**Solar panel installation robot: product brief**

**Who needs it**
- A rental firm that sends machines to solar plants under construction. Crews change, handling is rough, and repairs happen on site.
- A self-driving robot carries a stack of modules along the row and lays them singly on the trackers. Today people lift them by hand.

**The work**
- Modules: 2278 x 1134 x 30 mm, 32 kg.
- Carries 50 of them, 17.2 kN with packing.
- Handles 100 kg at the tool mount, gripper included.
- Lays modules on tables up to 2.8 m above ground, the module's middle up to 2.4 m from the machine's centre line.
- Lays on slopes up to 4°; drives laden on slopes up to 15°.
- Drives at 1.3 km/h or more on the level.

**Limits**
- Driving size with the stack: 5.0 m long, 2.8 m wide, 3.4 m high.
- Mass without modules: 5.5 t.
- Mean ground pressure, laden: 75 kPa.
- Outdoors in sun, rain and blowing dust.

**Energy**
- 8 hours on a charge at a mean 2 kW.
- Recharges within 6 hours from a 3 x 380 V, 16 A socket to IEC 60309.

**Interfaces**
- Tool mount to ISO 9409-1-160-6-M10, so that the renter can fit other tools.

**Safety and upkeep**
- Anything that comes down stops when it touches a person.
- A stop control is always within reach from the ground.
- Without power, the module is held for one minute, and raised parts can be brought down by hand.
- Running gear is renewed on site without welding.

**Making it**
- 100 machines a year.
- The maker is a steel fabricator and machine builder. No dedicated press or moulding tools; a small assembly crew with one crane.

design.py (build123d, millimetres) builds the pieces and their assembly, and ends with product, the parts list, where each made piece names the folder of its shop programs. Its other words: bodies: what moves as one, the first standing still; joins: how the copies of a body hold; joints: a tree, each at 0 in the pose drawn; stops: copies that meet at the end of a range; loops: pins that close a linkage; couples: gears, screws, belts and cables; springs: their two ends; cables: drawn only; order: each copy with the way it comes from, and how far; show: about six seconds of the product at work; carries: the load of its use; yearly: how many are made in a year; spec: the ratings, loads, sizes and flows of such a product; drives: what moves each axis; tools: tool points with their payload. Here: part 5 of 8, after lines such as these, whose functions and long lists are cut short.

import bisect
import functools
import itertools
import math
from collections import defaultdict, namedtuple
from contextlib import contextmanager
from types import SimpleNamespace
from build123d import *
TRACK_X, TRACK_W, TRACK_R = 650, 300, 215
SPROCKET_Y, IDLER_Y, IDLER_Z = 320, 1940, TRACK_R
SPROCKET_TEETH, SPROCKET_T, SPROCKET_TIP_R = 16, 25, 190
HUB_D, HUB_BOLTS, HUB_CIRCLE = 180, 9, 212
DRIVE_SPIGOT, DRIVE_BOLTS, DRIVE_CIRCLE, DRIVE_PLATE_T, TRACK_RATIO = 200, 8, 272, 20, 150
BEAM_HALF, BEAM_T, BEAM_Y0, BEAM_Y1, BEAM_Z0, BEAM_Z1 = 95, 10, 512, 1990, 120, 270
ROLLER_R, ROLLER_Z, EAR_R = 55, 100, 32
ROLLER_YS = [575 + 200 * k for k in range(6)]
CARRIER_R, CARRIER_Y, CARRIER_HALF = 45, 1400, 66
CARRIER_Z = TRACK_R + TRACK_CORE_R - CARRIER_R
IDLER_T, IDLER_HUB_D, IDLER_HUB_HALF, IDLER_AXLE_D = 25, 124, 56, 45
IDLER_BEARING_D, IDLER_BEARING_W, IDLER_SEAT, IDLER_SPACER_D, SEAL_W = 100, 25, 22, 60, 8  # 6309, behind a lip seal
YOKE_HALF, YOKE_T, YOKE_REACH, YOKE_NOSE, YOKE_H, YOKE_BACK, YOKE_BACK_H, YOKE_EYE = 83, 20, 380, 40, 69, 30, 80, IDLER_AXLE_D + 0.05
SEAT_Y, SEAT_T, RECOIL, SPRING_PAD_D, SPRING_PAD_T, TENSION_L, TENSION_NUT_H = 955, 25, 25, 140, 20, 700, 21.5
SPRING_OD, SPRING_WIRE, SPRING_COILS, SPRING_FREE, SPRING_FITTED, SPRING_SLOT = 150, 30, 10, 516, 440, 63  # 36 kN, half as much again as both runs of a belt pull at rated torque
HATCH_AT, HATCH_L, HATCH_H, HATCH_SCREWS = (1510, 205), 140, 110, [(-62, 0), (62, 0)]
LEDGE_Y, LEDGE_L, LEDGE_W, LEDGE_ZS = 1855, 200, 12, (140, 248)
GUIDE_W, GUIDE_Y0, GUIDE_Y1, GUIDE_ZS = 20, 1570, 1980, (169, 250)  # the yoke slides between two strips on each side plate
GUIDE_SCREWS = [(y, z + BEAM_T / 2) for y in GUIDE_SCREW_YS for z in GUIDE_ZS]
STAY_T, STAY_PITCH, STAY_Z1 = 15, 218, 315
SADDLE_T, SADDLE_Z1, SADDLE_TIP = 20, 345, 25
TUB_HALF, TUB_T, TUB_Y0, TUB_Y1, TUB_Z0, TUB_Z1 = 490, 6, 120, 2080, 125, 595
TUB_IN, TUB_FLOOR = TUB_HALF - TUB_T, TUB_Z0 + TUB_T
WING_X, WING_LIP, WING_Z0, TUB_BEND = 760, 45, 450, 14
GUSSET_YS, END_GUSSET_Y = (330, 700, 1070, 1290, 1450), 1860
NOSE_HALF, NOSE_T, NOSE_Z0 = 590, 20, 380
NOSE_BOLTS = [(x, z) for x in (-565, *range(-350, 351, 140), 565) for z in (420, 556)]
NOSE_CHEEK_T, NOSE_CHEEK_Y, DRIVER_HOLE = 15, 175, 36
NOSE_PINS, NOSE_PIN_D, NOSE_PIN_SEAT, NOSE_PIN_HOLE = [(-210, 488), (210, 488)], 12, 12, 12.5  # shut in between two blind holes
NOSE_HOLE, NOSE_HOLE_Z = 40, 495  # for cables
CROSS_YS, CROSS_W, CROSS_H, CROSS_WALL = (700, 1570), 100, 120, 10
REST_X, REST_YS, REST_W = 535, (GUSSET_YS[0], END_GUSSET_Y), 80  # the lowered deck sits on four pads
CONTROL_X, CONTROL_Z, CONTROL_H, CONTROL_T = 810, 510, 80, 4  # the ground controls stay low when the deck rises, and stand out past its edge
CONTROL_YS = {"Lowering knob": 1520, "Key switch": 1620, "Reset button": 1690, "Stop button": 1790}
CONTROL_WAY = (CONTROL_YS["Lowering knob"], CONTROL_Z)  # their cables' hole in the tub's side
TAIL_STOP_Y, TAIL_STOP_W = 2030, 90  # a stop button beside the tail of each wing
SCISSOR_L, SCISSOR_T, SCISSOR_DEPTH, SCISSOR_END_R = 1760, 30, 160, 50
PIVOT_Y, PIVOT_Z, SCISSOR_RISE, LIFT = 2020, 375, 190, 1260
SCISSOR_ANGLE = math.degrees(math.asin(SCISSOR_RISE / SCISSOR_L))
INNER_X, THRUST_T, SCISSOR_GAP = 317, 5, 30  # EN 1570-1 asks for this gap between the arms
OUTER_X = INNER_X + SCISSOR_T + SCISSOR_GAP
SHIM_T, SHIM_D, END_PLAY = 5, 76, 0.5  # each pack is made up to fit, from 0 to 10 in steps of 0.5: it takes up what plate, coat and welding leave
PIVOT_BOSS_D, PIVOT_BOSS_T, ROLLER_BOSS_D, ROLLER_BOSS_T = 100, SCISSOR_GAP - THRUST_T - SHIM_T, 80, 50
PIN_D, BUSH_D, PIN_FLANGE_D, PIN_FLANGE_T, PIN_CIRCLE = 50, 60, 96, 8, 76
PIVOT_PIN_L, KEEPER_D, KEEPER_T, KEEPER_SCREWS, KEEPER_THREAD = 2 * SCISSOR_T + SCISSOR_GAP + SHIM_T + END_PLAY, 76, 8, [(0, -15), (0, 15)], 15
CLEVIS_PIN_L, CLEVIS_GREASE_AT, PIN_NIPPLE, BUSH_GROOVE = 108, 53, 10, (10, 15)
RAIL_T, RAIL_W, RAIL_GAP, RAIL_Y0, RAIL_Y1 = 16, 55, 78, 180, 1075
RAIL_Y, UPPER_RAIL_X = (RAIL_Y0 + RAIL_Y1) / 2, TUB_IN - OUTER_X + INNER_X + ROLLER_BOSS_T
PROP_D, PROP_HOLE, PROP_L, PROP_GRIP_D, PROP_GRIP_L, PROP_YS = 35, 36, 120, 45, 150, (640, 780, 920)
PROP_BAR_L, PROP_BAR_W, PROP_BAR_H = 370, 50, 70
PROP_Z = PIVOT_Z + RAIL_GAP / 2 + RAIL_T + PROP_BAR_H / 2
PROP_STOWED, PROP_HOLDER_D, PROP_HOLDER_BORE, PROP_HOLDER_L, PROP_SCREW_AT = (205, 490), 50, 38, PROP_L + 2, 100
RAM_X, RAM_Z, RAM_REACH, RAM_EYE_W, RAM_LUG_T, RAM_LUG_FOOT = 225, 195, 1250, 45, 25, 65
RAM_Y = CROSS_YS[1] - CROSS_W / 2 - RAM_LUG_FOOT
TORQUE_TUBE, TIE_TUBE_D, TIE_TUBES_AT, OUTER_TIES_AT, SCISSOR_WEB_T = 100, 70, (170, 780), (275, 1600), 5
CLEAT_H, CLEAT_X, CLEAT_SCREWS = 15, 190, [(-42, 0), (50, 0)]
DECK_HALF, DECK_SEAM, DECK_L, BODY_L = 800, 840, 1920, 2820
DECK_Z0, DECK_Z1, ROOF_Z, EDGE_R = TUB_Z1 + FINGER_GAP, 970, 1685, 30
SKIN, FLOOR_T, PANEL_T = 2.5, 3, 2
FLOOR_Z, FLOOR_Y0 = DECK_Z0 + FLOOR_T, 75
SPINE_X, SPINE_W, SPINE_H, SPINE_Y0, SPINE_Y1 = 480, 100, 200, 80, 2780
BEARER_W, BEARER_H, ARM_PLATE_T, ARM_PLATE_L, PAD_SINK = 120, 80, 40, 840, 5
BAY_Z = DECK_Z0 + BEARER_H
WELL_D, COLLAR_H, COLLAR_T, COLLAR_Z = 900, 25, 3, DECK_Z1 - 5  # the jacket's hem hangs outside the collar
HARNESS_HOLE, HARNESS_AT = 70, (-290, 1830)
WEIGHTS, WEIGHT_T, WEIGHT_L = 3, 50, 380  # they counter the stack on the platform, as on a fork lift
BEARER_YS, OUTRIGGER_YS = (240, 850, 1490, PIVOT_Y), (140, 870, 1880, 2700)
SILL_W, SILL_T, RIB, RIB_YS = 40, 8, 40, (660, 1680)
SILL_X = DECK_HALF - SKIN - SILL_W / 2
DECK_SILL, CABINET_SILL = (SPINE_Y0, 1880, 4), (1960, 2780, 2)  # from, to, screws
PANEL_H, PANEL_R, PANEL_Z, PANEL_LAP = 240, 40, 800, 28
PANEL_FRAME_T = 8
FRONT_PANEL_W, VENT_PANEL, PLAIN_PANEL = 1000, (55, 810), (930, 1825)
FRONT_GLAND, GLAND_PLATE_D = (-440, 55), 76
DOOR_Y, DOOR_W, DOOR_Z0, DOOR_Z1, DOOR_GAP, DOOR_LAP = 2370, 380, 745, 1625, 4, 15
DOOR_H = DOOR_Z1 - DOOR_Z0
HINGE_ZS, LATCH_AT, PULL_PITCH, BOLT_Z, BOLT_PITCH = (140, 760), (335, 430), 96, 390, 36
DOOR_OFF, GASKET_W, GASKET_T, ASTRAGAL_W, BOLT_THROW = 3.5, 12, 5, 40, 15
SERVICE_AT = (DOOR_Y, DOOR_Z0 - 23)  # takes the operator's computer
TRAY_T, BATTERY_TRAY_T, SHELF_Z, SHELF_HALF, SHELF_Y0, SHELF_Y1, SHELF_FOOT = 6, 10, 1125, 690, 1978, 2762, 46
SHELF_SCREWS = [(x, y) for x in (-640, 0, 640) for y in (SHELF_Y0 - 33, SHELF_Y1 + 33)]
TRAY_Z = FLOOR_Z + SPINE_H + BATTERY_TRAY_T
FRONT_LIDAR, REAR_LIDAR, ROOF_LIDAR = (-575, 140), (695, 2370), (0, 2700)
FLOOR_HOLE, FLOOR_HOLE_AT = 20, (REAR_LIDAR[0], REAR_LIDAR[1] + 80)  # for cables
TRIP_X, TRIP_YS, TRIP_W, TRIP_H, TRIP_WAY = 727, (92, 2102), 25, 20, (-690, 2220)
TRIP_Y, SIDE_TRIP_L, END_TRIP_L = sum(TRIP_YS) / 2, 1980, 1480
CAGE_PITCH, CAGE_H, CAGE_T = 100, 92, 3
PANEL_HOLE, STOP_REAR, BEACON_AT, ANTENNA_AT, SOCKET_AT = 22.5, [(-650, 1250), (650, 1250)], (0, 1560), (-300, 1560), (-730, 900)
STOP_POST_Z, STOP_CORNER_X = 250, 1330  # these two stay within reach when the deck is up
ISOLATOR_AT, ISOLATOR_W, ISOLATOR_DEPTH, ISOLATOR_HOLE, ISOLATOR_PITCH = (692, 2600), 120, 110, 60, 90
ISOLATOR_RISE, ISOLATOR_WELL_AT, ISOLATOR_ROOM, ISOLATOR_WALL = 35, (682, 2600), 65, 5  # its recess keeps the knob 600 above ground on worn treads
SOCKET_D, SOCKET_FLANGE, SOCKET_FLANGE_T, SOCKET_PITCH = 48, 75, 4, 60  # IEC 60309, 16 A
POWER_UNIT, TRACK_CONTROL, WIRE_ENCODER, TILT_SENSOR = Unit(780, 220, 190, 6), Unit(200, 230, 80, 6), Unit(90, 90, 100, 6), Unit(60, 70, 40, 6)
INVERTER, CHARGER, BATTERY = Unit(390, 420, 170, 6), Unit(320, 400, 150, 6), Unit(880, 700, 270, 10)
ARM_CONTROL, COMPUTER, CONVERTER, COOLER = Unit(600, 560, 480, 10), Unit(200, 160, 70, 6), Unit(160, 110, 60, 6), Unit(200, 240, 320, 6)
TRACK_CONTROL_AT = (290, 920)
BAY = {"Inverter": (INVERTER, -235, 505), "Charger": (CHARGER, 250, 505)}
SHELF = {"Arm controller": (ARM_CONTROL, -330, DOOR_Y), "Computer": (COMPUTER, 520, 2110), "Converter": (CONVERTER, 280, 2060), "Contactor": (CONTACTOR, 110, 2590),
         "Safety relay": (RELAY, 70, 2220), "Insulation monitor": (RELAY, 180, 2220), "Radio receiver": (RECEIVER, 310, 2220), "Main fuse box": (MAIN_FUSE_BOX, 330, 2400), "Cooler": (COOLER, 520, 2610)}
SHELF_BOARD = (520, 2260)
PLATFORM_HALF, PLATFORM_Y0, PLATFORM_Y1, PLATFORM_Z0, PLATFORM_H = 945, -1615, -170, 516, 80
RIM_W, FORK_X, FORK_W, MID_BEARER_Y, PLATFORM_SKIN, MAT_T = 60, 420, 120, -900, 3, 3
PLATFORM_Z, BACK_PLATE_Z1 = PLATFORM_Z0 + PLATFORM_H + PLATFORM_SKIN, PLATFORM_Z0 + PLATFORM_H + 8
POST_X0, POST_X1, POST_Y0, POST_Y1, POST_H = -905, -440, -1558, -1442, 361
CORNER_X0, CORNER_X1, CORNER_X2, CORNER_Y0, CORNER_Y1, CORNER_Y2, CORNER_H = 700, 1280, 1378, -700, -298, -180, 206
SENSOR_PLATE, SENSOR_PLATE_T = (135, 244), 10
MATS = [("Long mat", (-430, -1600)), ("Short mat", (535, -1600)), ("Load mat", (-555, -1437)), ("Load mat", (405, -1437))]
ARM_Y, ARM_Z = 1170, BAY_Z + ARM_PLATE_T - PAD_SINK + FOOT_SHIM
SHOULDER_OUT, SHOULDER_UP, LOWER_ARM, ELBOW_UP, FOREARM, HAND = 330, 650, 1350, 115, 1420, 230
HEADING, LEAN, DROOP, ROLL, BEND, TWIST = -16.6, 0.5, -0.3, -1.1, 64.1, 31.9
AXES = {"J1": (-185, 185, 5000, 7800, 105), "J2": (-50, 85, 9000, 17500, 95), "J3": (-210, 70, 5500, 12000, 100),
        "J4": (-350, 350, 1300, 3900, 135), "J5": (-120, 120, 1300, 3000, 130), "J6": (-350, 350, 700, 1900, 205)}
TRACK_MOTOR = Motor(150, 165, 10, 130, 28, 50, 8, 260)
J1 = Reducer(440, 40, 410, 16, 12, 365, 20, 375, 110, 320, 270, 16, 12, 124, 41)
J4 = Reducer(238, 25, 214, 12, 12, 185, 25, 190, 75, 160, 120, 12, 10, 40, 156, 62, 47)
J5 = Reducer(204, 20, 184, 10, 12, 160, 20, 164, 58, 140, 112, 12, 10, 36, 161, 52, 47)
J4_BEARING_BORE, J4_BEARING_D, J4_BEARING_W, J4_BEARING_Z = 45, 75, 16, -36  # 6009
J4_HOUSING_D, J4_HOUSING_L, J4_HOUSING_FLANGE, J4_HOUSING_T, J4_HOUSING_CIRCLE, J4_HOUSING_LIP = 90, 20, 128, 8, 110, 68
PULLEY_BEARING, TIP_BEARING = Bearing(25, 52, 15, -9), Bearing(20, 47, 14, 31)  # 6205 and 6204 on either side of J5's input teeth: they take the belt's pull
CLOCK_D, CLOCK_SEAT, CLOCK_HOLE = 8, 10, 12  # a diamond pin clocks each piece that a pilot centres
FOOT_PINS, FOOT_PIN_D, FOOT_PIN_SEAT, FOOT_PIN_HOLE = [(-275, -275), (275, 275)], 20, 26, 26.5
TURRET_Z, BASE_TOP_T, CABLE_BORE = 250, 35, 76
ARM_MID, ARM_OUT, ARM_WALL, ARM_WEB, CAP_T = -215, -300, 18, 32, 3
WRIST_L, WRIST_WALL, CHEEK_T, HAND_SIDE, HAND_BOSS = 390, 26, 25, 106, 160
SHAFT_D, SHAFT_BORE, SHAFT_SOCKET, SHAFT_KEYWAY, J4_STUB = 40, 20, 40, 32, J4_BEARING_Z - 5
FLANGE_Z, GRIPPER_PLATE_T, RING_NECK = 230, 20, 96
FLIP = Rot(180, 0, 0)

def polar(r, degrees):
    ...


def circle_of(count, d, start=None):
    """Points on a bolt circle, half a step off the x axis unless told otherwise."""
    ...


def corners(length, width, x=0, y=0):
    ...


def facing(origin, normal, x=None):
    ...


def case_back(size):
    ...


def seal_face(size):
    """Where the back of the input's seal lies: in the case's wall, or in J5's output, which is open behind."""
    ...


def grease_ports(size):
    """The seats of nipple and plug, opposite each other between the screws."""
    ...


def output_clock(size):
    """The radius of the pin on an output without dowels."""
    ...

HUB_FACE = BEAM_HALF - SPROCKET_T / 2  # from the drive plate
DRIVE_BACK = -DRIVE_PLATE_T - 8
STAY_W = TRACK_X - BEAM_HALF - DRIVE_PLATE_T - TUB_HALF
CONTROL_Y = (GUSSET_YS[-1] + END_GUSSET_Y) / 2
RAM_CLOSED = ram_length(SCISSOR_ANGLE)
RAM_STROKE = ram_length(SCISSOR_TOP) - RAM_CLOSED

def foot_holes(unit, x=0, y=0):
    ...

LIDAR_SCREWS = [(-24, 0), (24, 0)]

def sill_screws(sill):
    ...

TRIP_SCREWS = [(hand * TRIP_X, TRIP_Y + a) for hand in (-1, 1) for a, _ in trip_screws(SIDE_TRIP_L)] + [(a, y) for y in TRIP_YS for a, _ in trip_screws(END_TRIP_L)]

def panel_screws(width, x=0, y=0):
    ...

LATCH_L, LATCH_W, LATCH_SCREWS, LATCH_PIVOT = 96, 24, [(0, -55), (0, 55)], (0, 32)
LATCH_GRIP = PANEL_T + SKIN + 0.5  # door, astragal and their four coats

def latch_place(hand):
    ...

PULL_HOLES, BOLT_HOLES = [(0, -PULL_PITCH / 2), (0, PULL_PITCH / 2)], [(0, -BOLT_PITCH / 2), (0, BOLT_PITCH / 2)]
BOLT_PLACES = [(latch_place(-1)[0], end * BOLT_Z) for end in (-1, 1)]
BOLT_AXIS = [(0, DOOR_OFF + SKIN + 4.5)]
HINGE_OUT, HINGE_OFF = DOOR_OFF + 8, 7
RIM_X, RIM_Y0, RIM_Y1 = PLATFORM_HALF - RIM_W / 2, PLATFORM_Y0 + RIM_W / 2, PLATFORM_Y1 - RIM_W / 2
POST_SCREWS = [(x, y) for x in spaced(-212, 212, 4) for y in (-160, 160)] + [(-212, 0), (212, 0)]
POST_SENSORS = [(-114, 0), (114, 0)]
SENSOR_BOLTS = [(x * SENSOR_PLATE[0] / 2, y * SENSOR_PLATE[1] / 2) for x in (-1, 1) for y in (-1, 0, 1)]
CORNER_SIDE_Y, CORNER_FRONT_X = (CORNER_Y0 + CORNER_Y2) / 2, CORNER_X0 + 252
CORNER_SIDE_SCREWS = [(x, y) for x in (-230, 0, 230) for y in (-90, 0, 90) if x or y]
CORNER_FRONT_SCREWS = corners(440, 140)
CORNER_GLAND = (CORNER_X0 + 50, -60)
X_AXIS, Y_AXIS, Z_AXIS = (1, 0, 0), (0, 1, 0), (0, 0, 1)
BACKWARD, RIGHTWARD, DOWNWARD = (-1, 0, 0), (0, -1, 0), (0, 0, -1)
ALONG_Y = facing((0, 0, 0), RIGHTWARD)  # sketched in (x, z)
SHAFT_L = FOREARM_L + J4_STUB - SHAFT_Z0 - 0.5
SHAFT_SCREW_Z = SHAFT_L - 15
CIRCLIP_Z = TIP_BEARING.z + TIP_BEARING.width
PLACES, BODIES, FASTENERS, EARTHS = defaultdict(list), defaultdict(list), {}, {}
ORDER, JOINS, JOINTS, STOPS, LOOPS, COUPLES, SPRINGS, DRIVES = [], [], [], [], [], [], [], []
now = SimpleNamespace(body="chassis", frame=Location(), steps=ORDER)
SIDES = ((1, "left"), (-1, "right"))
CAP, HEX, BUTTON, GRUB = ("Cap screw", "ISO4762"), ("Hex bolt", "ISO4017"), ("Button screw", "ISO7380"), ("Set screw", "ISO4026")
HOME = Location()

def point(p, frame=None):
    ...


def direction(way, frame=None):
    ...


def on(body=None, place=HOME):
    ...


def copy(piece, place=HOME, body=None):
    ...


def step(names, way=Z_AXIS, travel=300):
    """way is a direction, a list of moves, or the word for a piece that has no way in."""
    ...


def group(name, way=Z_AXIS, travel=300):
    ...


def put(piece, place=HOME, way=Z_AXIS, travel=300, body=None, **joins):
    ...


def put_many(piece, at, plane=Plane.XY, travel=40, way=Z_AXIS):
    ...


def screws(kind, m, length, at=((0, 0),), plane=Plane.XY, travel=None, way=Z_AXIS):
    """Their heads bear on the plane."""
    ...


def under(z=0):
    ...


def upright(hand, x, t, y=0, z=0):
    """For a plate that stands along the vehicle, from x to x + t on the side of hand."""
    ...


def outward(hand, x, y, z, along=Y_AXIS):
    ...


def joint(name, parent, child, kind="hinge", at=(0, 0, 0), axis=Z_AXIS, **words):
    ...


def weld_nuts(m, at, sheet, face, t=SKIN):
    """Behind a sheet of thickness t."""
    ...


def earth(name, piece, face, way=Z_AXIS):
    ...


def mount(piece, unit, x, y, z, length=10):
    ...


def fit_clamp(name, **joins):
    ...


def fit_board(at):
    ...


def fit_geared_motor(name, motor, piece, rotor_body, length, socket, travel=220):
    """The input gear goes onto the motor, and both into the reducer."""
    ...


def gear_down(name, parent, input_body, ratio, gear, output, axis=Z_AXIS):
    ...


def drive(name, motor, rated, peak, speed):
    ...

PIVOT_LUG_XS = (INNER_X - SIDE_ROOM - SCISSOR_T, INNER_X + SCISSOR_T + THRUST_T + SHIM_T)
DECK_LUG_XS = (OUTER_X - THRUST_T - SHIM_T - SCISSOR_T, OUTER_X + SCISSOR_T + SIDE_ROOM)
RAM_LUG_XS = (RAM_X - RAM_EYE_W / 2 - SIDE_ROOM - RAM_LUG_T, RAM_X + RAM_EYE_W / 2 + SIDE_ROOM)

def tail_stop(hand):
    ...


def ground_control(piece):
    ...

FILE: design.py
def weld_subframe():
    floor = put("Subframe floor")
    walls = {hand: put("Subframe side", upright(hand, TUB_IN, TUB_T), (hand, 0, 0), weld=floor) for hand, _ in SIDES}
    crosses = [put("Cross member", Pos(0, y, TUB_FLOOR + CROSS_H / 2), X_AXIS, 1100, weld=[floor, *walls.values()]) for y in CROSS_YS]
    nose = put("Nose plate", ALONG_Y.offset(-NOSE_T), RIGHTWARD, weld=walls.values())
    for hand, _ in SIDES:
        out, turn, wall = (hand, 0, 0), Rot(0, 0, 90 - 90 * hand), walls[hand]
        put("Nose cheek", upright(hand, TUB_IN - NOSE_CHEEK_T, NOSE_CHEEK_T), weld=[nose, wall])
        rail = put("Lift rail", facing((hand * TUB_IN, RAIL_Y, PIVOT_Z), (-hand, 0, 0)), weld=wall)
        put("Prop bar", outward(hand, TUB_IN - PROP_BAR_W / 2, PROP_YS[1], PROP_Z), weld=[rail, wall])
        for x in PIVOT_LUG_XS:
            put("Pivot lug", upright(hand, x, SCISSOR_T, PIVOT_Y, PIVOT_Z), travel=500, weld=[floor, crosses[1]])
        for x in RAM_LUG_XS:
            put("Cylinder lug", upright(hand, x, RAM_LUG_T, RAM_Y, RAM_Z), travel=500, weld=crosses[1])
        stays = [put("Drive stay", facing((hand * (TUB_HALF + STAY_W / 2), SPROCKET_Y + (end * STAY_PITCH + STAY_T) / 2, 0), RIGHTWARD), out, weld=wall) for end in (-1, 1)]
        with group(f"track frame {hand}", out):
            beam = put("Track beam top", Pos(hand * TRACK_X, 0, BEAM_Z1 - BEAM_T))
            inner = put("Track beam inner side", upright(hand, TRACK_X - BEAM_HALF, BEAM_T), (-hand, 0, 0), weld=[beam, *crosses])
            outer = put("Track beam outer side", upright(hand, TRACK_X + BEAM_HALF - BEAM_T, BEAM_T), out, weld=beam)
            for z in LEDGE_ZS:
                put("Beam ledge", Pos(hand * (TRACK_X + BEAM_HALF + LEDGE_W / 2), LEDGE_Y, z), out, weld=outer)
            put("Drive plate", upright(hand, TRACK_X - BEAM_HALF - DRIVE_PLATE_T, DRIVE_PLATE_T, SPROCKET_Y, TRACK_R), (-hand, 0, 0), weld=[inner, *stays])
            put("Spring seat", facing((hand * TRACK_X, SEAT_Y + SEAT_T, 0), RIGHTWARD), DOWNWARD, weld=[beam, inner, outer])
            for x in (TRACK_X - CARRIER_HALF - BEAM_T, TRACK_X + CARRIER_HALF):
                put("Carrier bracket", upright(hand, x, BEAM_T, CARRIER_Y), weld=beam)
            put("Spring guard", Pos(hand * TRACK_X, 0), weld=beam)
        for y in (CROSS_YS[1] - CROSS_W / 2 + 2 * CROSS_WALL + SADDLE_T, CROSS_YS[1] + CROSS_W / 2 - 2 * CROSS_WALL):
            put("Beam saddle", Pos(0, y - SADDLE_T * (hand < 0)) * turn * ALONG_Y.location, weld=[crosses[1], wall, beam, inner, outer])
        wing = put("Subframe wing", Pos(0, (TUB_Y0 + TUB_Y1) / 2) * turn, out, weld=wall)
        for y in (*GUSSET_YS, END_GUSSET_Y):
            gusset = put("Wing gusset" if y in GUSSET_YS else "End gusset", Pos(0, y + TUB_T * (hand > 0)) * turn * ALONG_Y.location, [(0, 0, -70), (hand * 300, 0, 0)], weld=[wall, wing])
        put("Wing tail", upright(hand, WING_X - TUB_T, TUB_T), out, weld=wing)
        put("Stop plate", Pos(0, TAIL_STOP_Y) * turn, out, weld=wing)
        if hand < 0:
            put("Control panel", Pos(0, CONTROL_Y) * turn, out, weld=wing)
        put("Prop holder", facing((hand * TUB_HALF, *PROP_STOWED), RIGHTWARD, out), out, weld=wall)
        for y in REST_YS:
            put("Rest pad", Pos(hand * REST_X, y, TUB_Z1), weld=wing)
    for pin, (x, z) in zip(("Platform dowel", "Platform diamond pin"), NOSE_PINS):
        put(pin, facing((x, NOSE_PIN_SEAT, z), RIGHTWARD), RIGHTWARD, press=nose)
    earth("subframe", crosses[1], facing((80, CROSS_YS[1], TUB_FLOOR + CROSS_H), Z_AXIS, Y_AXIS))


def fit_ground_controls():
    put("Wall grommet", outward(-1, TUB_IN, *CONTROL_WAY), BACKWARD, 20)
    for piece in CONTROL_YS:
        fit_through_wall(piece, ground_control(piece), CONTROL_T, [(0, 0, -35), (0, 60, 0), (0, 0, 300)])
    for hand, _ in SIDES:
        fit_through_wall("Stop button", tail_stop(hand), CONTROL_T, [(0, 0, -35), (0, -60 * hand, 0), (0, 0, 300)])
        y, z = PROP_STOWED[0] + (PROP_HOLDER_BORE - PROP_D) / 2, PROP_STOWED[1]  # the wing screw presses the pin against the holder's wall
        put("Prop pin", outward(hand, TUB_HALF + PROP_HOLDER_L, y, z), (hand, 0, 0))
        put("Wing screw", facing((hand * (TUB_HALF + PROP_SCREW_AT), y - PROP_D / 2, z), RIGHTWARD), RIGHTWARD, 20)


def fit_roller(piece, name, hand, y, z, half, way, inner_way=Z_AXIS):
    with on(place=outward(hand, TRACK_X, y, z)):
        step([copy(piece + " axle"), copy(piece, body=name)], way)
        screws(HEX, 16, 35, plane=Plane.XY.offset(half))
        screws(HEX, 16, 35, plane=under(-half), way=inner_way)
        joint(name, "chassis", name)


def fit_track(hand, side):
    sprocket, rotor, yoke, idler = (f"{side} {part}" for part in ("sprocket", "track rotor", "yoke", "idler"))
    for end in (1, -1):
        face_x = hand * TRACK_X + end * BEAM_HALF
        for z in GUIDE_ZS[::-1]:
            put("Yoke guide", Pos(face_x - end * (BEAM_T + GUIDE_W / 2), (GUIDE_Y0 + GUIDE_Y1) / 2, z + BEAM_T / 2) * Rot(0, 0, 90), DOWNWARD)
        screws(CAP, 5, 20, [(y, end * z) for y, z in GUIDE_SCREWS], facing((face_x, 0, 0), (end, 0, 0)))
    with on(place=outward(hand, TRACK_X - BEAM_HALF, SPROCKET_Y, TRACK_R)):
        _, hub = step([copy("Track drive case"), copy("Track drive hub", body=sprocket)])
        screws(CAP, 14, 40, circle_of(DRIVE_BOLTS, DRIVE_CIRCLE), Plane.XY.offset(20))
        with on(place=Pos(0, 0, DRIVE_BACK)):
            motor, sun = fit_geared_motor("Track", TRACK_MOTOR, "Track drive sun", rotor, 35, 90 * hand, 290)
        with on(sprocket, Pos(0, 0, HUB_FACE)):
            wheel = put("Sprocket")
            screws(CAP, 14, 45, circle_of(HUB_BOLTS, HUB_CIRCLE), Plane.XY.offset(SPROCKET_T))
        joint(f"{side} track", "chassis", sprocket, axis=(0, 0, hand))
        gear_down(f"{side} track", "chassis", rotor, TRACK_RATIO, sun, hub, (0, 0, hand))
    drive(f"{side} track", motor, 2200, 4400, 130)

    # Two pairs of jammed nuts preload the spring on its rod. Turned by the rear pair, the rod screws the yoke out to tension the belt, and the fifth nut locks it.
    with on(yoke, Pos(hand * TRACK_X, IDLER_Y, IDLER_Z)):
        seat, along = SEAT_Y + SEAT_T - IDLER_Y, facing((0, 0, 0), Y_AXIS)
        pad = seat + SPRING_FITTED
        with group(f"{side} recoil spring", DOWNWARD):
            plate = put("Spring pad", along.offset(pad))
            tube = put("Recoil stop tube", facing((0, seat + RECOIL, 0), Z_AXIS, Y_AXIS), RIGHTWARD, weld=plate)
            spring = put("Recoil spring", along.offset(seat), RIGHTWARD, SPRING_FREE, body="chassis")
        SPRINGS.append({"copy": spring, "from": ["chassis", point((0, seat, 0))], "to": [yoke, point((0, pad, 0))]})
        put("Tension rod", along.offset(seat - SEAT_T - 2 * TENSION_NUT_H - 7), Y_AXIS, TENSION_L + 5)
        stop, _ = [put("Tension nut", along.offset(seat - SEAT_T - k * TENSION_NUT_H), RIGHTWARD, 80) for k in (1, 2)]
        for y in (pad + SPRING_PAD_T, pad + SPRING_PAD_T + TENSION_NUT_H, -YOKE_REACH - TENSION_NUT_H):
            put("Tension nut", along.offset(y), Y_AXIS, 200)
        with group(idler, Y_AXIS, 500):
            with on(idler, Plane.YZ):
                centre = put("Idler hub")
                disc_ = put("Idler disc", Pos(0, 0, -IDLER_T / 2), weld=centre)
                for k, end in enumerate((Plane.XY, under())):
                    with on(place=end.offset(IDLER_SEAT)):
                        if k:
                            put("Idler sleeve", Pos(0, 0, -2 * IDLER_SEAT), body=yoke)
                        rings = step([copy("Idler bearing outer"), copy("Idler bearing inner", body=yoke)])
                        put("Idler seal", Pos(0, 0, IDLER_HUB_HALF - IDLER_SEAT) * FLIP, press=centre)
                        put("Idler spacer", Pos(0, 0, IDLER_BEARING_W), body=yoke)
                    JOINS.append([rings[0], centre, "press"])
            with group(yoke, RIGHTWARD):
                back = put("Yoke back", along.offset(YOKE_BACK / 2 - YOKE_REACH))
                for end in (1, -1):
                    put("Yoke bar", upright(end, YOKE_HALF - YOKE_T, YOKE_T), (end, 0, 0), weld=back)
            put("Idler axle", Plane.YZ, X_AXIS)
            screws(GRUB, 8, 16, [(end * (YOKE_HALF - YOKE_T / 2), 0) for end in (1, -1)], along.offset((IDLER_AXLE_D - 0.02) / 2 + 16))
        joint(f"{side} recoil", "chassis", yoke, "slide", axis=RIGHTWARD, range=[0, RECOIL])
        joint(idler, yoke, idler, axis=X_AXIS)
    number = len(PLACES["Tension rod"])
    STOPS.append({"joint": f"{side} recoil", "at": 0, "between": [stop, f"Spring seat-{number}"]})
    STOPS.append({"joint": f"{side} recoil", "at": RECOIL, "between": [tube, f"Spring seat-{number}"]})
    with on(place=outward(hand, TRACK_X + BEAM_HALF, *HATCH_AT)):
        put("Tension hatch")
        screws(BUTTON, 6, 12, HATCH_SCREWS, Plane.XY.offset(PANEL_T))

    for k, y in enumerate(ROLLER_YS, 1):
        fit_roller("Track roller", f"{side} roller {k}", hand, y, ROLLER_Z, BEAM_HALF, (0, -hand, 0))
    fit_roller("Carrier roller", f"{side} carrier roller", hand, CARRIER_Y, CARRIER_Z, CARRIER_HALF + BEAM_T,
               [(0, 80 * hand, 0), (0, 0, 300)], [(0, 0, 37), (0, -80 * hand, 0), (0, 0, -400)])
    belt = put("Rubber track", facing((hand * TRACK_X, SPROCKET_Y, TRACK_R), X_AXIS), "wound")  # endless, levered on with the idler screwed back
    COUPLES.append({"follows": idler, "drive": f"{side} track", "between": [disc_, wheel], "belt": belt})
    mount("Track controller", TRACK_CONTROL, hand * TRACK_CONTROL_AT[0], TRACK_CONTROL_AT[1], TUB_FLOOR)


# Lift

RISING, FALLING = ((0, -polar(1, SCISSOR_ANGLE)[0], up * polar(1, SCISSOR_ANGLE)[1]) for up in (1, -1))


def on_inner_arm(reach):
    return PIVOT_Y + reach * RISING[1], PIVOT_Z + reach * RISING[2]


def on_outer_arm(reach):
    return PIVOT_Y + reach * FALLING[1], PIVOT_Z + SCISSOR_RISE + reach * FALLING[2]


def fit_pin(piece, body, plane):
    with on(body, plane):
        put(piece, way=DOWNWARD, travel=CLEVIS_PIN_L + 3)
        screws(CAP, 8, 25, circle_of(2, PIN_CIRCLE, 0), under(-PIN_FLANGE_T))
        put("Pin nipple", under(-PIN_FLANGE_T), DOWNWARD, 20)


def pin_fork(body, hand, lug_xs, lug_t, at, way=Z_AXIS):
    """The eye takes its own place between the lugs, and shims fill what is left on either side."""
    for x in (lug_xs[0] + lug_t, lug_xs[1] - SHIM_T):
        put("Pivot shim", outward(hand, x, *at), way, 110, body)
    fit_pin("Clevis pin", body, outward(hand, lug_xs[0], *at))


def fit_follower(body, face):
    """Shims set it to the gauge of its rails as welded."""
    with on(body, face):
        put("Roller shim", travel=20)
        put("Cam follower", Pos(0, 0, SHIM_T))


def cleat_on_tie_tube(reach):
    return facing((0, *on_inner_arm(reach)), (0, RISING[2], -RISING[1])).offset(TIE_TUBE_D / 2).location


DECK_CLEAT = facing((CLEAT_X, PIVOT_Y - BEARER_W / 2, BAY_Z - 15), RIGHTWARD, BACKWARD).location


def close_cleat(body, place):
    with on(body, place):
        put("Cleat cap", travel=40)
        screws(CAP, 6, 25, CLEAT_SCREWS, Plane.XY.offset(2 * CLEAT_H))


def fit_cylinders():
    eye = on_inner_arm(RAM_REACH)
    along = (0, (eye[0] - RAM_Y) / RAM_CLOSED, (eye[1] - RAM_Z) / RAM_CLOSED)
    for hand, side in SIDES:
        barrel, rod = f"{side} barrel", f"{side} rod"
        foot = facing((hand * RAM_X, RAM_Y, RAM_Z), along, BACKWARD)
        ram = step([copy("Lift cylinder barrel", foot, barrel), copy("Lift cylinder rod", foot.offset(RAM_CLOSED), rod)], Z_AXIS, 600)
        pin_fork("chassis", hand, RAM_LUG_XS, RAM_LUG_T, (RAM_Y, RAM_Z))
        joint(f"{side} cylinder", "chassis", barrel, at=(hand * RAM_X, RAM_Y, RAM_Z), axis=BACKWARD)
        joint(f"{side} lift", barrel, rod, "slide", (hand * RAM_X, RAM_Y, RAM_Z), along, range=[0, round(RAM_STROKE - 0.05, 1)])
        LOOPS.append({"between": [rod, "inner arms"], "at": point((hand * RAM_X, *eye)), "axis": list(X_AXIS)})
        STOPS.append({"joint": f"{side} lift", "at": 0, "between": ["Deck floor-1", "Rest pad-1"]})
        if hand > 0:
            drive("left lift", ram, 160000, 200000, 15)

def fit_scissor():
    with group("scissor", [(0, -135, 0), (0, 0, 700)]):
        with group("inner frame"), on("inner arms"):
            tubes = [put("Torque tube", facing((0, *on_inner_arm(RAM_REACH + RAM_LUG_FOOT + TORQUE_TUBE / 2)), RISING, X_AXIS))]
            for hand, _ in SIDES:
                for x in RAM_LUG_XS:
                    put("Cylinder lug", outward(hand, x, *on_inner_arm(RAM_REACH), RISING), tuple(-c for c in RISING), weld=tubes[0])
            arms = [put("Inner scissor arm", outward(1, INNER_X, PIVOT_Y, PIVOT_Z, RISING), X_AXIS, weld=tubes)]
            for reach in TIE_TUBES_AT:
                tubes.append(put("Inner tie tube", Pos(0, *on_inner_arm(reach)), weld=arms))
                put("Cable cleat", cleat_on_tie_tube(reach), weld=tubes[-1])
            web = facing((0, *on_inner_arm(sum(TIE_TUBES_AT) / 2)), (0, RISING[2], -RISING[1])).offset(-SCISSOR_WEB_T / 2)
            tubes.append(put("Scissor web", web, BACKWARD, 2 * INNER_X, weld=arms + tubes[1:]))
            arms.append(put("Inner scissor arm", outward(-1, INNER_X, PIVOT_Y, PIVOT_Z, RISING), BACKWARD, weld=tubes))
            for (hand, _), arm in zip(SIDES, arms):
                out = (hand, 0, 0)
                put("Pivot boss", outward(hand, INNER_X + SCISSOR_T, *on_inner_arm(SCISSOR_L / 2)), out, weld=arm)
                put("Roller boss", facing((hand * (INNER_X + SCISSOR_T), *on_inner_arm(SCISSOR_L)), Z_AXIS, out), out, weld=arm)
        with group("outer frame", tuple(-c for c in RISING), 1900), on("outer arms"):
            rear, front = (Pos(0, *on_outer_arm(reach)) * Rot(SCISSOR_ANGLE, 0, 0) for reach in OUTER_TIES_AT)
            ties = [put("Outer tie tube", rear)]
            for hand, _ in SIDES:
                with on(place=outward(hand, OUTER_X, *on_outer_arm(0), FALLING)):
                    arm = put("Outer scissor arm", weld=ties)
                    for reach in (0, SCISSOR_L / 2):
                        put("Pivot bush", Pos(reach, 0), DOWNWARD, 40, press=arm)
                    fit_follower("outer arms", Pos(SCISSOR_L, 0, SCISSOR_T))
                if hand > 0:
                    ties.append(put("Outer tie tube", front, weld=arm))
        for (hand, _), arm in zip(SIDES, arms):
            put("Pivot bush", facing((hand * (INNER_X + SCISSOR_T), PIVOT_Y, PIVOT_Z), (-hand, 0, 0)), (hand, 0, 0), 40, "inner arms", press=arm)
            middle = outward(hand, INNER_X, *on_inner_arm(SCISSOR_L / 2), RISING)
            put("Pivot shim", middle.offset(SCISSOR_T + PIVOT_BOSS_T), body="inner arms")
            fit_pin("Pivot pin", "inner arms", middle)
            with on("inner arms", middle.offset(PIVOT_PIN_L)):
                put("Pivot shim", Pos(0, 0, -SHIM_T), travel=20)
                put("Pin keeper", travel=20)
                screws(HEX, 8, 20, KEEPER_SCREWS, Plane.XY.offset(KEEPER_T))
            fit_follower("inner arms", outward(hand, INNER_X + SCISSOR_T + ROLLER_BOSS_T, *on_inner_arm(SCISSOR_L)))
    for hand, _ in SIDES:
        pin_fork("chassis", hand, PIVOT_LUG_XS, SCISSOR_T, (PIVOT_Y, PIVOT_Z))
        fit_pin("Clevis pin", "inner arms", outward(hand, RAM_LUG_XS[0], *on_inner_arm(RAM_REACH), RISING))  # the rod's eye floats on its pin
    for reach in TIE_TUBES_AT:
        close_cleat("inner arms", cleat_on_tie_tube(reach))
    joint("inner arms", "chassis", "inner arms", at=(0, PIVOT_Y, PIVOT_Z), axis=BACKWARD)
    joint("outer arms", "inner arms", "outer arms", at=(0, *on_inner_arm(SCISSOR_L / 2)), axis=X_AXIS)
    joint("deck pivot", "outer arms", "deck", at=(0, *on_outer_arm(0)), axis=BACKWARD)
    for pair, at in ((["chassis", "outer arms"], on_outer_arm(SCISSOR_L)), (["deck", "inner arms"], on_inner_arm(SCISSOR_L))):
        LOOPS.append({"between": pair, "type": "slot", "at": point((TUB_IN - RAIL_W / 2, *at)), "axis": list(X_AXIS), "along": list(Y_AXIS)})


# Deck

REAR_CAGE, FRONT_CAGE, CAGE_POSTS = facing((*REAR_LIDAR, DECK_Z0), DOWNWARD), Pos(*FRONT_LIDAR, DECK_Z1), corners(CAGE_PITCH, CAGE_PITCH)
INLET, SIDE_PANELS = facing((SOCKET_AT[0], BODY_L, SOCKET_AT[1]), Y_AXIS), (("Vent panel", VENT_PANEL), ("Plain panel", PLAIN_PANEL))


def weld_deck_frame():
    floor = put("Deck floor", Pos(0, 0, DECK_Z0))
    well = put("Isolator well", Pos(*ISOLATOR_WELL_AT, FLOOR_Z), weld=floor)
    put("Isolator seat", Pos(*ISOLATOR_WELL_AT, FLOOR_Z + ISOLATOR_RISE - FLOOR_T), weld=well)
    beams = [put("Deck beam", Pos(hand * (SPINE_X + SPINE_W / 2), (SPINE_Y0 + SPINE_Y1) / 2, FLOOR_Z + SPINE_H / 2) * Rot(0, 0, 90), weld=floor) for hand, _ in SIDES]
    bearers = [put("Deck bearer", Pos(0, y, DECK_Z0 + BEARER_H / 2), weld=beams) for y in BEARER_YS]
    for (hand, _), beam in zip(SIDES, beams):
        for y in OUTRIGGER_YS:
            put("Outrigger", facing((hand * (SPINE_X + SPINE_W), y + hand * SILL_T / 2, FLOOR_Z), (0, -hand, 0), (hand, 0, 0)), weld=[floor, beam])
        put("Lift rail", facing((hand * UPPER_RAIL_X, RAIL_Y, PIVOT_Z + SCISSOR_RISE), (-hand, 0, 0)), DOWNWARD, weld=bearers[:2])
        for x in DECK_LUG_XS:
            put("Deck lug", upright(hand, x, SCISSOR_T, PIVOT_Y, PIVOT_Z + SCISSOR_RISE), DOWNWARD, weld=bearers[3])
    plate = put("Arm plate", Pos(0, ARM_Y, BAY_Z), weld=bearers[1:3] + beams)
    put("Bay tray", Pos(0, 0, BAY_Z), weld=[bearers[0], plate, *beams])
    put("Rear tray", Pos(0, 0, BAY_Z), weld=[bearers[3], plate, *beams])
    for k in range(WEIGHTS):
        put("Counterweight", Pos(0, 0, FLOOR_Z + k * WEIGHT_T), weld=beams)
    put("Battery tray", Pos(0, 0, TRAY_Z - BATTERY_TRAY_T), weld=beams)
    put("Cable cleat", DECK_CLEAT, RIGHTWARD, 60, weld=bearers[3])
    close_cleat("deck", DECK_CLEAT)
    fit_clamp("Deck harness clamp", weld=bearers[2])
    put("Harness grommet", Pos(*HARNESS_AT, BAY_Z), travel=20)
    earth("frame", beams[1], facing((-SPINE_X - SPINE_W / 2, 1850, FLOOR_Z + SPINE_H), Z_AXIS, BACKWARD))
    for pin, (x, y) in zip(("Foot dowel", "Foot diamond pin"), FOOT_PINS):
        put(pin, Pos(x, ARM_Y + y, BAY_Z + ARM_PLATE_T - FOOT_PIN_SEAT) * Rot(0, 0, 45), press=plate)


def fit_caged_lidar(plane, wall):
    with on(place=plane):
        put("Dome lidar")
        screws(CAP, 4, 10, LIDAR_SCREWS, under(-wall))
        put_many("Cage post", CAGE_POSTS)
        put_many("Nut M6", CAGE_POSTS, under(-wall), 15)
        put("Lidar roof", Pos(0, 0, CAGE_H))
        screws(BUTTON, 6, 12, CAGE_POSTS, Plane.XY.offset(CAGE_H + CAGE_T))


def fit_through_wall(piece, plane, wall=SKIN, nut_way=DOWNWARD):
    with on(place=plane):
        put(piece, travel=60)
        put("Panel nut", under(-wall), nut_way, 32)


def fit_panel(piece, width, plane):
    with on(place=plane):
        with group(piece.lower() + f" {len(PLACES[piece]) + 1}"):
            panel = put(piece)
            if piece != "Plain panel":
                put(piece + " filter", way=DOWNWARD, glue=panel)
            if piece == "Front panel":
                put("Gland plate", Pos(*FRONT_GLAND, PANEL_T))
                fit_through_wall("Cable gland", Pos(*FRONT_GLAND, 2 * PANEL_T), 2 * PANEL_T)
        screws(BUTTON, 6, 12, panel_screws(width), Plane.XY.offset(PANEL_T))


def screw_sills(sill):
    screws(HEX, 8, 12, [(x, -y) for x in (-SILL_X, SILL_X) for y in sill_screws(sill)], under(DECK_Z0))


def wall_of(hand, y, z):
    """The body's side as it is seen from outside."""
    return outward(hand, DECK_HALF, y, z, (0, hand, 0))


def hinge_places(hand, end):
    return [wall_of(hand, DOOR_Y, DOOR_Z0 + z).location * Pos(end * (DOOR_GAP / 2 + DOOR_W + HINGE_OFF), 0, HINGE_OUT) * facing((0, 0, 0), Y_AXIS, Z_AXIS).location for z in HINGE_ZS]


def fit_door(hand, side, end):
    """It is lowered onto its pins standing open."""
    name, hung = f"{side} {'rear' if end == hand else 'front'} door", "Left" if end < 0 else "Right"
    middle = wall_of(hand, DOOR_Y, DOOR_Z0 + DOOR_H / 2).location * Pos(end * (DOOR_GAP + DOOR_W) / 2, 0, DOOR_OFF)
    hinges, grip = hinge_places(hand, end), middle * Pos(*latch_place(-end), PANEL_T)
    with group(name, [(0, 0, 26), (hand * 200, 0, 0)]), on(name):
        leaf = put(f"{hung} hung door", middle)
        for at in hinges:
            put(f"{hung} hinge socket", at, (hand, 0, 0), weld=leaf)
        with on(place=middle):
            if end > 0:
                put("Astragal", Pos(-(DOOR_GAP + DOOR_W) / 2, 0, -SKIN), DOWNWARD, weld=leaf)
            earth(name, leaf, facing((end * (DOOR_W / 2 - 50), -100, 0), DOWNWARD, RIGHTWARD), Z_AXIS)
            put("Door filter", way=DOWNWARD, glue=leaf)
        with on(place=grip):
            if end > 0:
                put("Door pull")
            else:
                step([copy("Latch housing"), copy("Latch handle", Pos(*LATCH_PIVOT), name + " latch")])
            screws(BUTTON, 4, *((8, PULL_HOLES) if end > 0 else (6, LATCH_SCREWS)), under(-PANEL_T))
    now.steps[-1]["turn"] = {"at": point((0, 0, 0), hinges[0]), "axis": direction((0, 0, end), hinges[0]), "angle": 90}
    after = {}
    if end > 0:
        for x, y in BOLT_PLACES:
            bolt = f"{name} {'upper' if y > 0 else 'lower'} bolt"
            with on(name, middle * Pos(x, y) * Rot(0, 0, 180 * (y > 0)) * FLIP):
                pair = step([copy("Shoot bolt case"), copy("Shoot bolt", body=bolt)], travel=80)
                screws(BUTTON, 4, 6, BOLT_HOLES, under(-PANEL_T))
                joint(bolt, name, bolt, "slide", (0, 0, BOLT_AXIS[0][1]), RIGHTWARD, range=[0, BOLT_THROW], holds_by=pair)
            after[bolt] = BOLT_THROW
        other = f"{side} {'front' if end == hand else 'rear'} door"
        after.update({other + " latch": 90, other: 90})
    else:
        with on(name + " latch", grip * Pos(*LATCH_PIVOT)):
            put("Latch tongue", Pos(0, 0, -LATCH_GRIP - 3), DOWNWARD, 80)
            screws(BUTTON, 5, 10, plane=under(-LATCH_GRIP - 3), travel=80)
            joint(name + " latch", name, name + " latch")
        after[name + " latch"] = 90
    with on(place=hinges[0]):
        joint(name, "deck", name, axis=(0, 0, end), range=[0, 195 if end == hand else 180], lifts_off=True, after=after)


def fit_deck():
    with group("deck frame", [(0, 135, 0), (0, 0, 400)]):
        weld_deck_frame()
    for hand, _ in SIDES:
        pin_fork("deck", hand, DECK_LUG_XS, SCISSOR_T, on_outer_arm(0), Y_AXIS)
        put("Side trip edge", Pos(hand * TRIP_X, TRIP_Y, DECK_Z0) * Rot(0, 0, 90), (hand, 0, 0))
    for y, way in zip(TRIP_YS, (RIGHTWARD, Y_AXIS)):
        put("End trip edge", Pos(0, y, DECK_Z0), way, 800)
    screws(BUTTON, 5, 10, TRIP_SCREWS, Plane.XY.offset(FLOOR_Z))
    for at in (FLOOR_HOLE_AT, TRIP_WAY):
        put("Floor grommet", Pos(*at, DECK_Z0), travel=20)
    with on(place=facing((*ISOLATOR_AT, FLOOR_Z + ISOLATOR_RISE), DOWNWARD)):
        put("Isolator", way=[(0, 0, -45), (200, 0, 0)])
        screws(BUTTON, 6, 12, corners(ISOLATOR_PITCH, ISOLATOR_PITCH), Plane.XY.offset(FLOOR_T))
    fit_caged_lidar(REAR_CAGE, FLOOR_T)
    for piece, place in BAY.items():
        mount(piece, *place, BAY_Z + TRAY_T)
    mount("Battery", BATTERY, 0, DOOR_Y, TRAY_Z, 16)
    with group("shelf", travel=400):
        shelf_ = put("Cabinet shelf")
        weld_nuts(ARM_CONTROL.screw, foot_holes(*SHELF["Arm controller"]), shelf_, Pos(0, 0, SHELF_Z), TRAY_T)
        earth("shelf", shelf_, facing((60, 2700, SHELF_Z), Z_AXIS, Y_AXIS))
    screws(HEX, 8, 16, SHELF_SCREWS, Plane.XY.offset(TRAY_Z + TRAY_T))
    for piece, place in SHELF.items():
        mount(piece, *place, SHELF_Z, 20 if piece == "Arm controller" else 10)
    fit_board(Pos(*SHELF_BOARD, SHELF_Z))

    with group("deck shell", travel=1200):
        hood = put("Deck hood")
        put("Well collar", Pos(0, ARM_Y, COLLAR_Z), weld=hood)
        put("Front panel frame", facing((0, SKIN + PANEL_FRAME_T, PANEL_Z), RIGHTWARD), Y_AXIS, weld=hood)
        for y in RIB_YS:
            put("Hood rib", Pos(0, y, DECK_Z1 - SKIN - RIB / 2), DOWNWARD, 100, weld=hood)
        for hand, _ in SIDES:
            walls = [put(piece, upright(hand, DECK_HALF - SKIN, SKIN), (hand, 0, 0), weld=hood) for piece in ("Deck front side", "Deck rear side")]
            for wall, (piece, span) in zip(walls, SIDE_PANELS):
                put(piece + " frame", wall_of(hand, sum(span) / 2, PANEL_Z).offset(-SKIN - PANEL_FRAME_T), (-hand, 0, 0), 50, weld=wall)
            for y, lapped in ((DECK_SEAM, walls), (DECK_L, walls[1])):
                put("Seam strip", upright(hand, DECK_HALF - 2 * SKIN, SKIN, y), (-hand, 0, 0), 50, weld=lapped)
            put("Deck sill", Pos(hand * SILL_X, 0, FLOOR_Z), DOWNWARD, weld=walls)
        earth("shell", walls[1], facing((SKIN - DECK_HALF, 1870, 930), X_AXIS, DOWNWARD))
        fit_caged_lidar(FRONT_CAGE, SKIN)
    screw_sills(DECK_SILL)

    with group("cabinet", travel=1200):
        wrap = put("Cabinet wrap")
        for hand, side in SIDES:
            wall = put("Cabinet side", upright(hand, DECK_HALF - SKIN, SKIN), (hand, 0, 0), weld=wrap)
            put("Cabinet sill", Pos(hand * SILL_X, 0, FLOOR_Z), DOWNWARD, weld=wall)
            for at in hinge_places(hand, -1) + hinge_places(hand, 1):
                put("Hinge pin", at, (hand, 0, 0), weld=wall)
            for end, place in ((-1, "front"), (1, "rear")):
                earth(f"{side} {place} wall", wall, facing((hand * (DECK_HALF - SKIN), DOOR_Y + end * (DOOR_W + 20), 1040), (-hand, 0, 0), DOWNWARD), [(0, 0, 70), (450, 0, 0)])
            put("Door gasket", upright(hand, DECK_HALF, GASKET_T), (hand, 0, 0), glue=wall)
            fit_through_wall("Service socket", wall_of(hand, *SERVICE_AT))
        with on(place=Pos(*ROOF_LIDAR, ROOF_Z)):
            put("Drum lidar")
            screws(CAP, 4, 10, LIDAR_SCREWS, under(-SKIN))
        for piece, (x, z) in (*[("Stop button", at) for at in STOP_REAR], ("Beacon", BEACON_AT), ("Radio antenna", ANTENNA_AT)):
            fit_through_wall(piece, facing((x, BODY_L, z), Y_AXIS))
        with on(place=INLET):
            put("Charge socket", travel=60)
            screws(BUTTON, 5, 12, corners(SOCKET_PITCH, SOCKET_PITCH), Plane.XY.offset(SOCKET_FLANGE_T), 70)
            put_many("Nut M5", corners(SOCKET_PITCH, SOCKET_PITCH), under(-SKIN))
        for (hand, side), end in itertools.product(SIDES, (1, -1)):
            fit_door(hand, side, end)
    screw_sills(CABINET_SILL)

    fit_panel("Front panel", FRONT_PANEL_W, facing((0, 0, PANEL_Z), RIGHTWARD))
    for hand, _ in SIDES:
        for piece, (y0, y1) in SIDE_PANELS:
            fit_panel(piece, y1 - y0, wall_of(hand, (y0 + y1) / 2, PANEL_Z))


# Platform

POST_X, POST_Z, CORNER_Z = (POST_X0 + POST_X1) / 2, PLATFORM_Z + POST_H / 2, PLATFORM_Z + CORNER_H / 2
POST_FACE, CORNER_SIDE, CORNER_FRONT = facing((POST_X, POST_Y0, POST_Z), RIGHTWARD), facing((CORNER_X2, CORNER_SIDE_Y, CORNER_Z), X_AXIS), facing((CORNER_FRONT_X, CORNER_Y1, CORNER_Z), RIGHTWARD)


def fit_cover(piece, plane, holes, sensors=()):
    with on(place=plane):
        with group(piece.lower()):
            put(piece)
            for at in sensors:
                with on(place=at):
                    put("Sensor plate", Pos(0, 0, -SENSOR_PLATE_T), DOWNWARD)
                    screws(BUTTON, 8, 10, SENSOR_BOLTS, Plane.XY.offset(PANEL_T))
                    put("Distance sensor", under(-SENSOR_PLATE_T), DOWNWARD)
        screws(BUTTON, 5, 10, holes, Plane.XY.offset(PANEL_T))


def fit_platform():
    z = PLATFORM_Z0 + PLATFORM_H / 2
    with group("platform", RIGHTWARD):
        back = put("Platform back plate", ALONG_Y)
        forks = [put("Platform fork", Pos(hand * (FORK_X + FORK_W / 2), -NOSE_T, z) * Rot(0, 0, -90), weld=back) for hand, _ in SIDES]
        tubes = [put("Platform bearer", Pos(-FORK_X, y, z), weld=forks) for y in (RIM_Y1, MID_BEARER_Y)]
        front = put("Platform front tube", Pos(-RIM_X, RIM_Y0, z), weld=forks)
        for (hand, _), fork in zip(SIDES, forks):
            put("Fork gusset", upright(hand, FORK_X + FORK_W / 2 - 7.5, 15), DOWNWARD, weld=[fork, back])
            rim = put("Platform side tube", Pos(hand * RIM_X, RIM_Y0 if hand > 0 else RIM_Y1, z) * Rot(0, 0, 90 * hand), weld=front)
            tubes += [rim, put("Platform rear tube", Pos(hand * RIM_X, RIM_Y1, z) * (Rot(0, 0, 180) if hand > 0 else FLIP), weld=[rim, fork])]
        skin = put("Platform skin", Pos(0, 0, PLATFORM_Z - PLATFORM_SKIN), weld=[front, *forks, *tubes])
        wrap = put("Upright box wrap", Pos(POST_X, (POST_Y0 + POST_Y1) / 2, PLATFORM_Z), weld=skin)
        weld_nuts(5, POST_SCREWS, put("Upright box front", POST_FACE.offset(-SKIN), RIGHTWARD, weld=[wrap, skin]), POST_FACE)
        put("Upright box back", facing((POST_X, POST_Y1, POST_Z), RIGHTWARD), Y_AXIS, weld=[wrap, skin])
        foot = put("Corner box plate", Pos(0, 0, PLATFORM_Z), weld=skin)
        walls = [put(f"Corner box {wall} wall", Pos(0, 0, CORNER_Z), weld=foot) for wall in ("outer", "inner")]
        weld_nuts(5, CORNER_SIDE_SCREWS, walls[0], CORNER_SIDE)
        weld_nuts(5, CORNER_FRONT_SCREWS, walls[1], CORNER_FRONT)
        put("Corner box plate", Pos(0, 0, PLATFORM_Z + CORNER_H - SKIN), weld=walls)
    screws(HEX, 16, 40, NOSE_BOLTS, ALONG_Y.offset(NOSE_T))
    put("Nose grommet", facing((0, NOSE_T, NOSE_HOLE_Z), RIGHTWARD), RIGHTWARD, 60)
    put("Floor grommet", Pos(POST_X, (POST_Y0 + POST_Y1) / 2, PLATFORM_Z - PLATFORM_SKIN), travel=20)
    fit_through_wall("Cable gland", facing((CORNER_GLAND[0], CORNER_Y2, CORNER_Z + CORNER_GLAND[1]), Y_AXIS), nut_way=[(0, 0, -40), (70, -60, 0), (0, 0, -200)])
    fit_through_wall("Stop button", facing((POST_X0, (POST_Y0 + POST_Y1) / 2, PLATFORM_Z + STOP_POST_Z), BACKWARD))
    fit_through_wall("Stop button", facing((STOP_CORNER_X, CORNER_Y2, CORNER_Z), Y_AXIS))
    fit_cover("Upright box cover", POST_FACE, POST_SCREWS, [Pos(*at) for at in POST_SENSORS])
    fit_cover("Corner box side cover", CORNER_SIDE, CORNER_SIDE_SCREWS, [Rot(0, 0, 90)])
    fit_cover("Corner box front cover", CORNER_FRONT, CORNER_FRONT_SCREWS)
    for piece, at in MATS:
        put(piece, Pos(*at, PLATFORM_Z), glue=skin)


# Arm

FOOT = Pos(0, ARM_Y, ARM_Z)
SLEW = FOOT * Rot(0, 0, HEADING)
TURRET = SLEW * Pos(0, 0, TURRET_Z)
SHOULDER = SLEW * Pos(SHOULDER_OUT, 0, SHOULDER_UP) * Rot(0, LEAN, 0)
LOWER = SHOULDER * facing((0, ARM_MID, 0), Y_AXIS, Z_AXIS).location
ELBOW = SHOULDER * Pos(0, 0, LOWER_ARM) * Rot(0, DROOP, 0)
WRIST = ELBOW * Pos(FOREARM - WRIST_L, 0, ELBOW_UP) * Rot(ROLL, 0, 0)
CENTRE = WRIST * Pos(WRIST_L, 0, 0) * Rot(0, BEND, 0)
GRIPPER = CENTRE * Rot(TWIST, 0, 0) * facing((HAND + FLANGE_Z, 0, 0), BACKWARD).location


def clock_pin(r, face, holder, body=None):
    put("Clocking pin", face * Pos(r, 0, -CLOCK_SEAT), tuple(direction(Z_AXIS, face)), 20, body, press=holder)


def fit_j5_input():
    """It enters from behind with one bearing; the other is pressed on from the front, while the stub stands on the anvil."""
    def fit_bearing(name, bearing):
        ring, _ = step([copy(f"{name} bearing inner", Pos(0, 0, bearing.z)), copy(f"{name} bearing outer", Pos(0, 0, bearing.z), "hand")], travel=80)
        JOINS.append([ring, gear, "press"])
    with on("J5 input"):
        with group("J5 gear", DOWNWARD, 100):
            gear = put("J5 reducer input")
            fit_bearing("Pulley", PULLEY_BEARING)
        fit_bearing("Tip", TIP_BEARING)
        put("Circlip", Pos(0, 0, CIRCLIP_Z), travel=20, snap=gear)


def pinned_reducer(name, size, output_body, turn, *more):
    """Its face is z = 0; the output stands turned as its link does."""
    case, output, *_ = step([copy(f"{name} reducer case"), copy(f"{name} reducer output", Rot(0, 0, turn), output_body), *more])
    clock_pin(size.circle / 2, FLIP, case)
    for piece, port in zip(("Grease nipple", "Drain plug"), grease_ports(size)):
        put_many(piece, [(0, 0)], port, 20)
    if size == J5:
        fit_j5_input()
    if size.seal:
        holder, body = (output, output_body) if size == J5 else (case, now.body)
        put(f"Input seal {size.input}", Pos(0, 0, seal_face(size)), DOWNWARD, 80, body, press=holder)
    with on(output_body, Rot(0, 0, turn) * Pos(0, 0, size.height)):
        if size.cap:
            put(f"End cap {size.cap}", Pos(0, 0, -0.5), travel=20, press=output)
        if size in (J1, J5):  # open behind, where an anvil backs the output
            clock_pin(output_clock(size), HOME, output)
    return output


def fit_j4_shaft():
    """On the reducer's back. Its bearing locates it; the motor's keyed shaft slides in its other end as the forearm warms."""
    with on("J4 shaft"), group("J4 gear", DOWNWARD, 100):
        gear = put("J4 reducer input")
        ring, _ = step([copy("J4 bearing inner", Pos(0, 0, J4_BEARING_Z)), copy("J4 bearing outer", Pos(0, 0, J4_BEARING_Z), "elbow")])
    JOINS.append([ring, gear, "press"])
    put("J4 bearing housing", Pos(0, 0, case_back(J4)), DOWNWARD, 60)
    screws(CAP, 6, 16, circle_of(4, J4_HOUSING_CIRCLE), under(case_back(J4) - J4_HOUSING_T))
    with on("J4 shaft", Pos(0, 0, J4_STUB - SHAFT_L)):
        put("J4 shaft", way=DOWNWARD, travel=40)
        screws(GRUB, 6, 8, [(0, -SHAFT_SCREW_Z)], facing((1 - SHAFT_D / 2, 0, 0), BACKWARD))


def fit_reducer(name, size, length, output_body, turn, *more):
    with group(f"{name} reducer", travel=140 + SHAFT_L * (size == J4)):
        output = pinned_reducer(name, size, output_body, turn, *more)
        if size == J4:
            fit_j4_shaft()
    screws(CAP, size.screw, length, circle_of(size.screws, size.circle), Plane.XY.offset(size.flange_h))
    return output


def fit_direct_motor(name, size, output, kind, motor, face, length):
    with on(place=Pos(0, 0, face)):
        pair, gear = fit_geared_motor(kind, motor, f"{name} reducer input", f"{name} rotor", length, 180)
    gear_down(name, now.body, f"{name} rotor", size.ratio, gear, output)
    return pair


def axis_of(name, parent, child, axis, stands, motor):
    low, high, *rating = AXES[name]
    joint(name, parent, child, axis=axis, range=[round(low - stands, 1), round(high - stands, 1)])
    drive(name, motor, *rating)
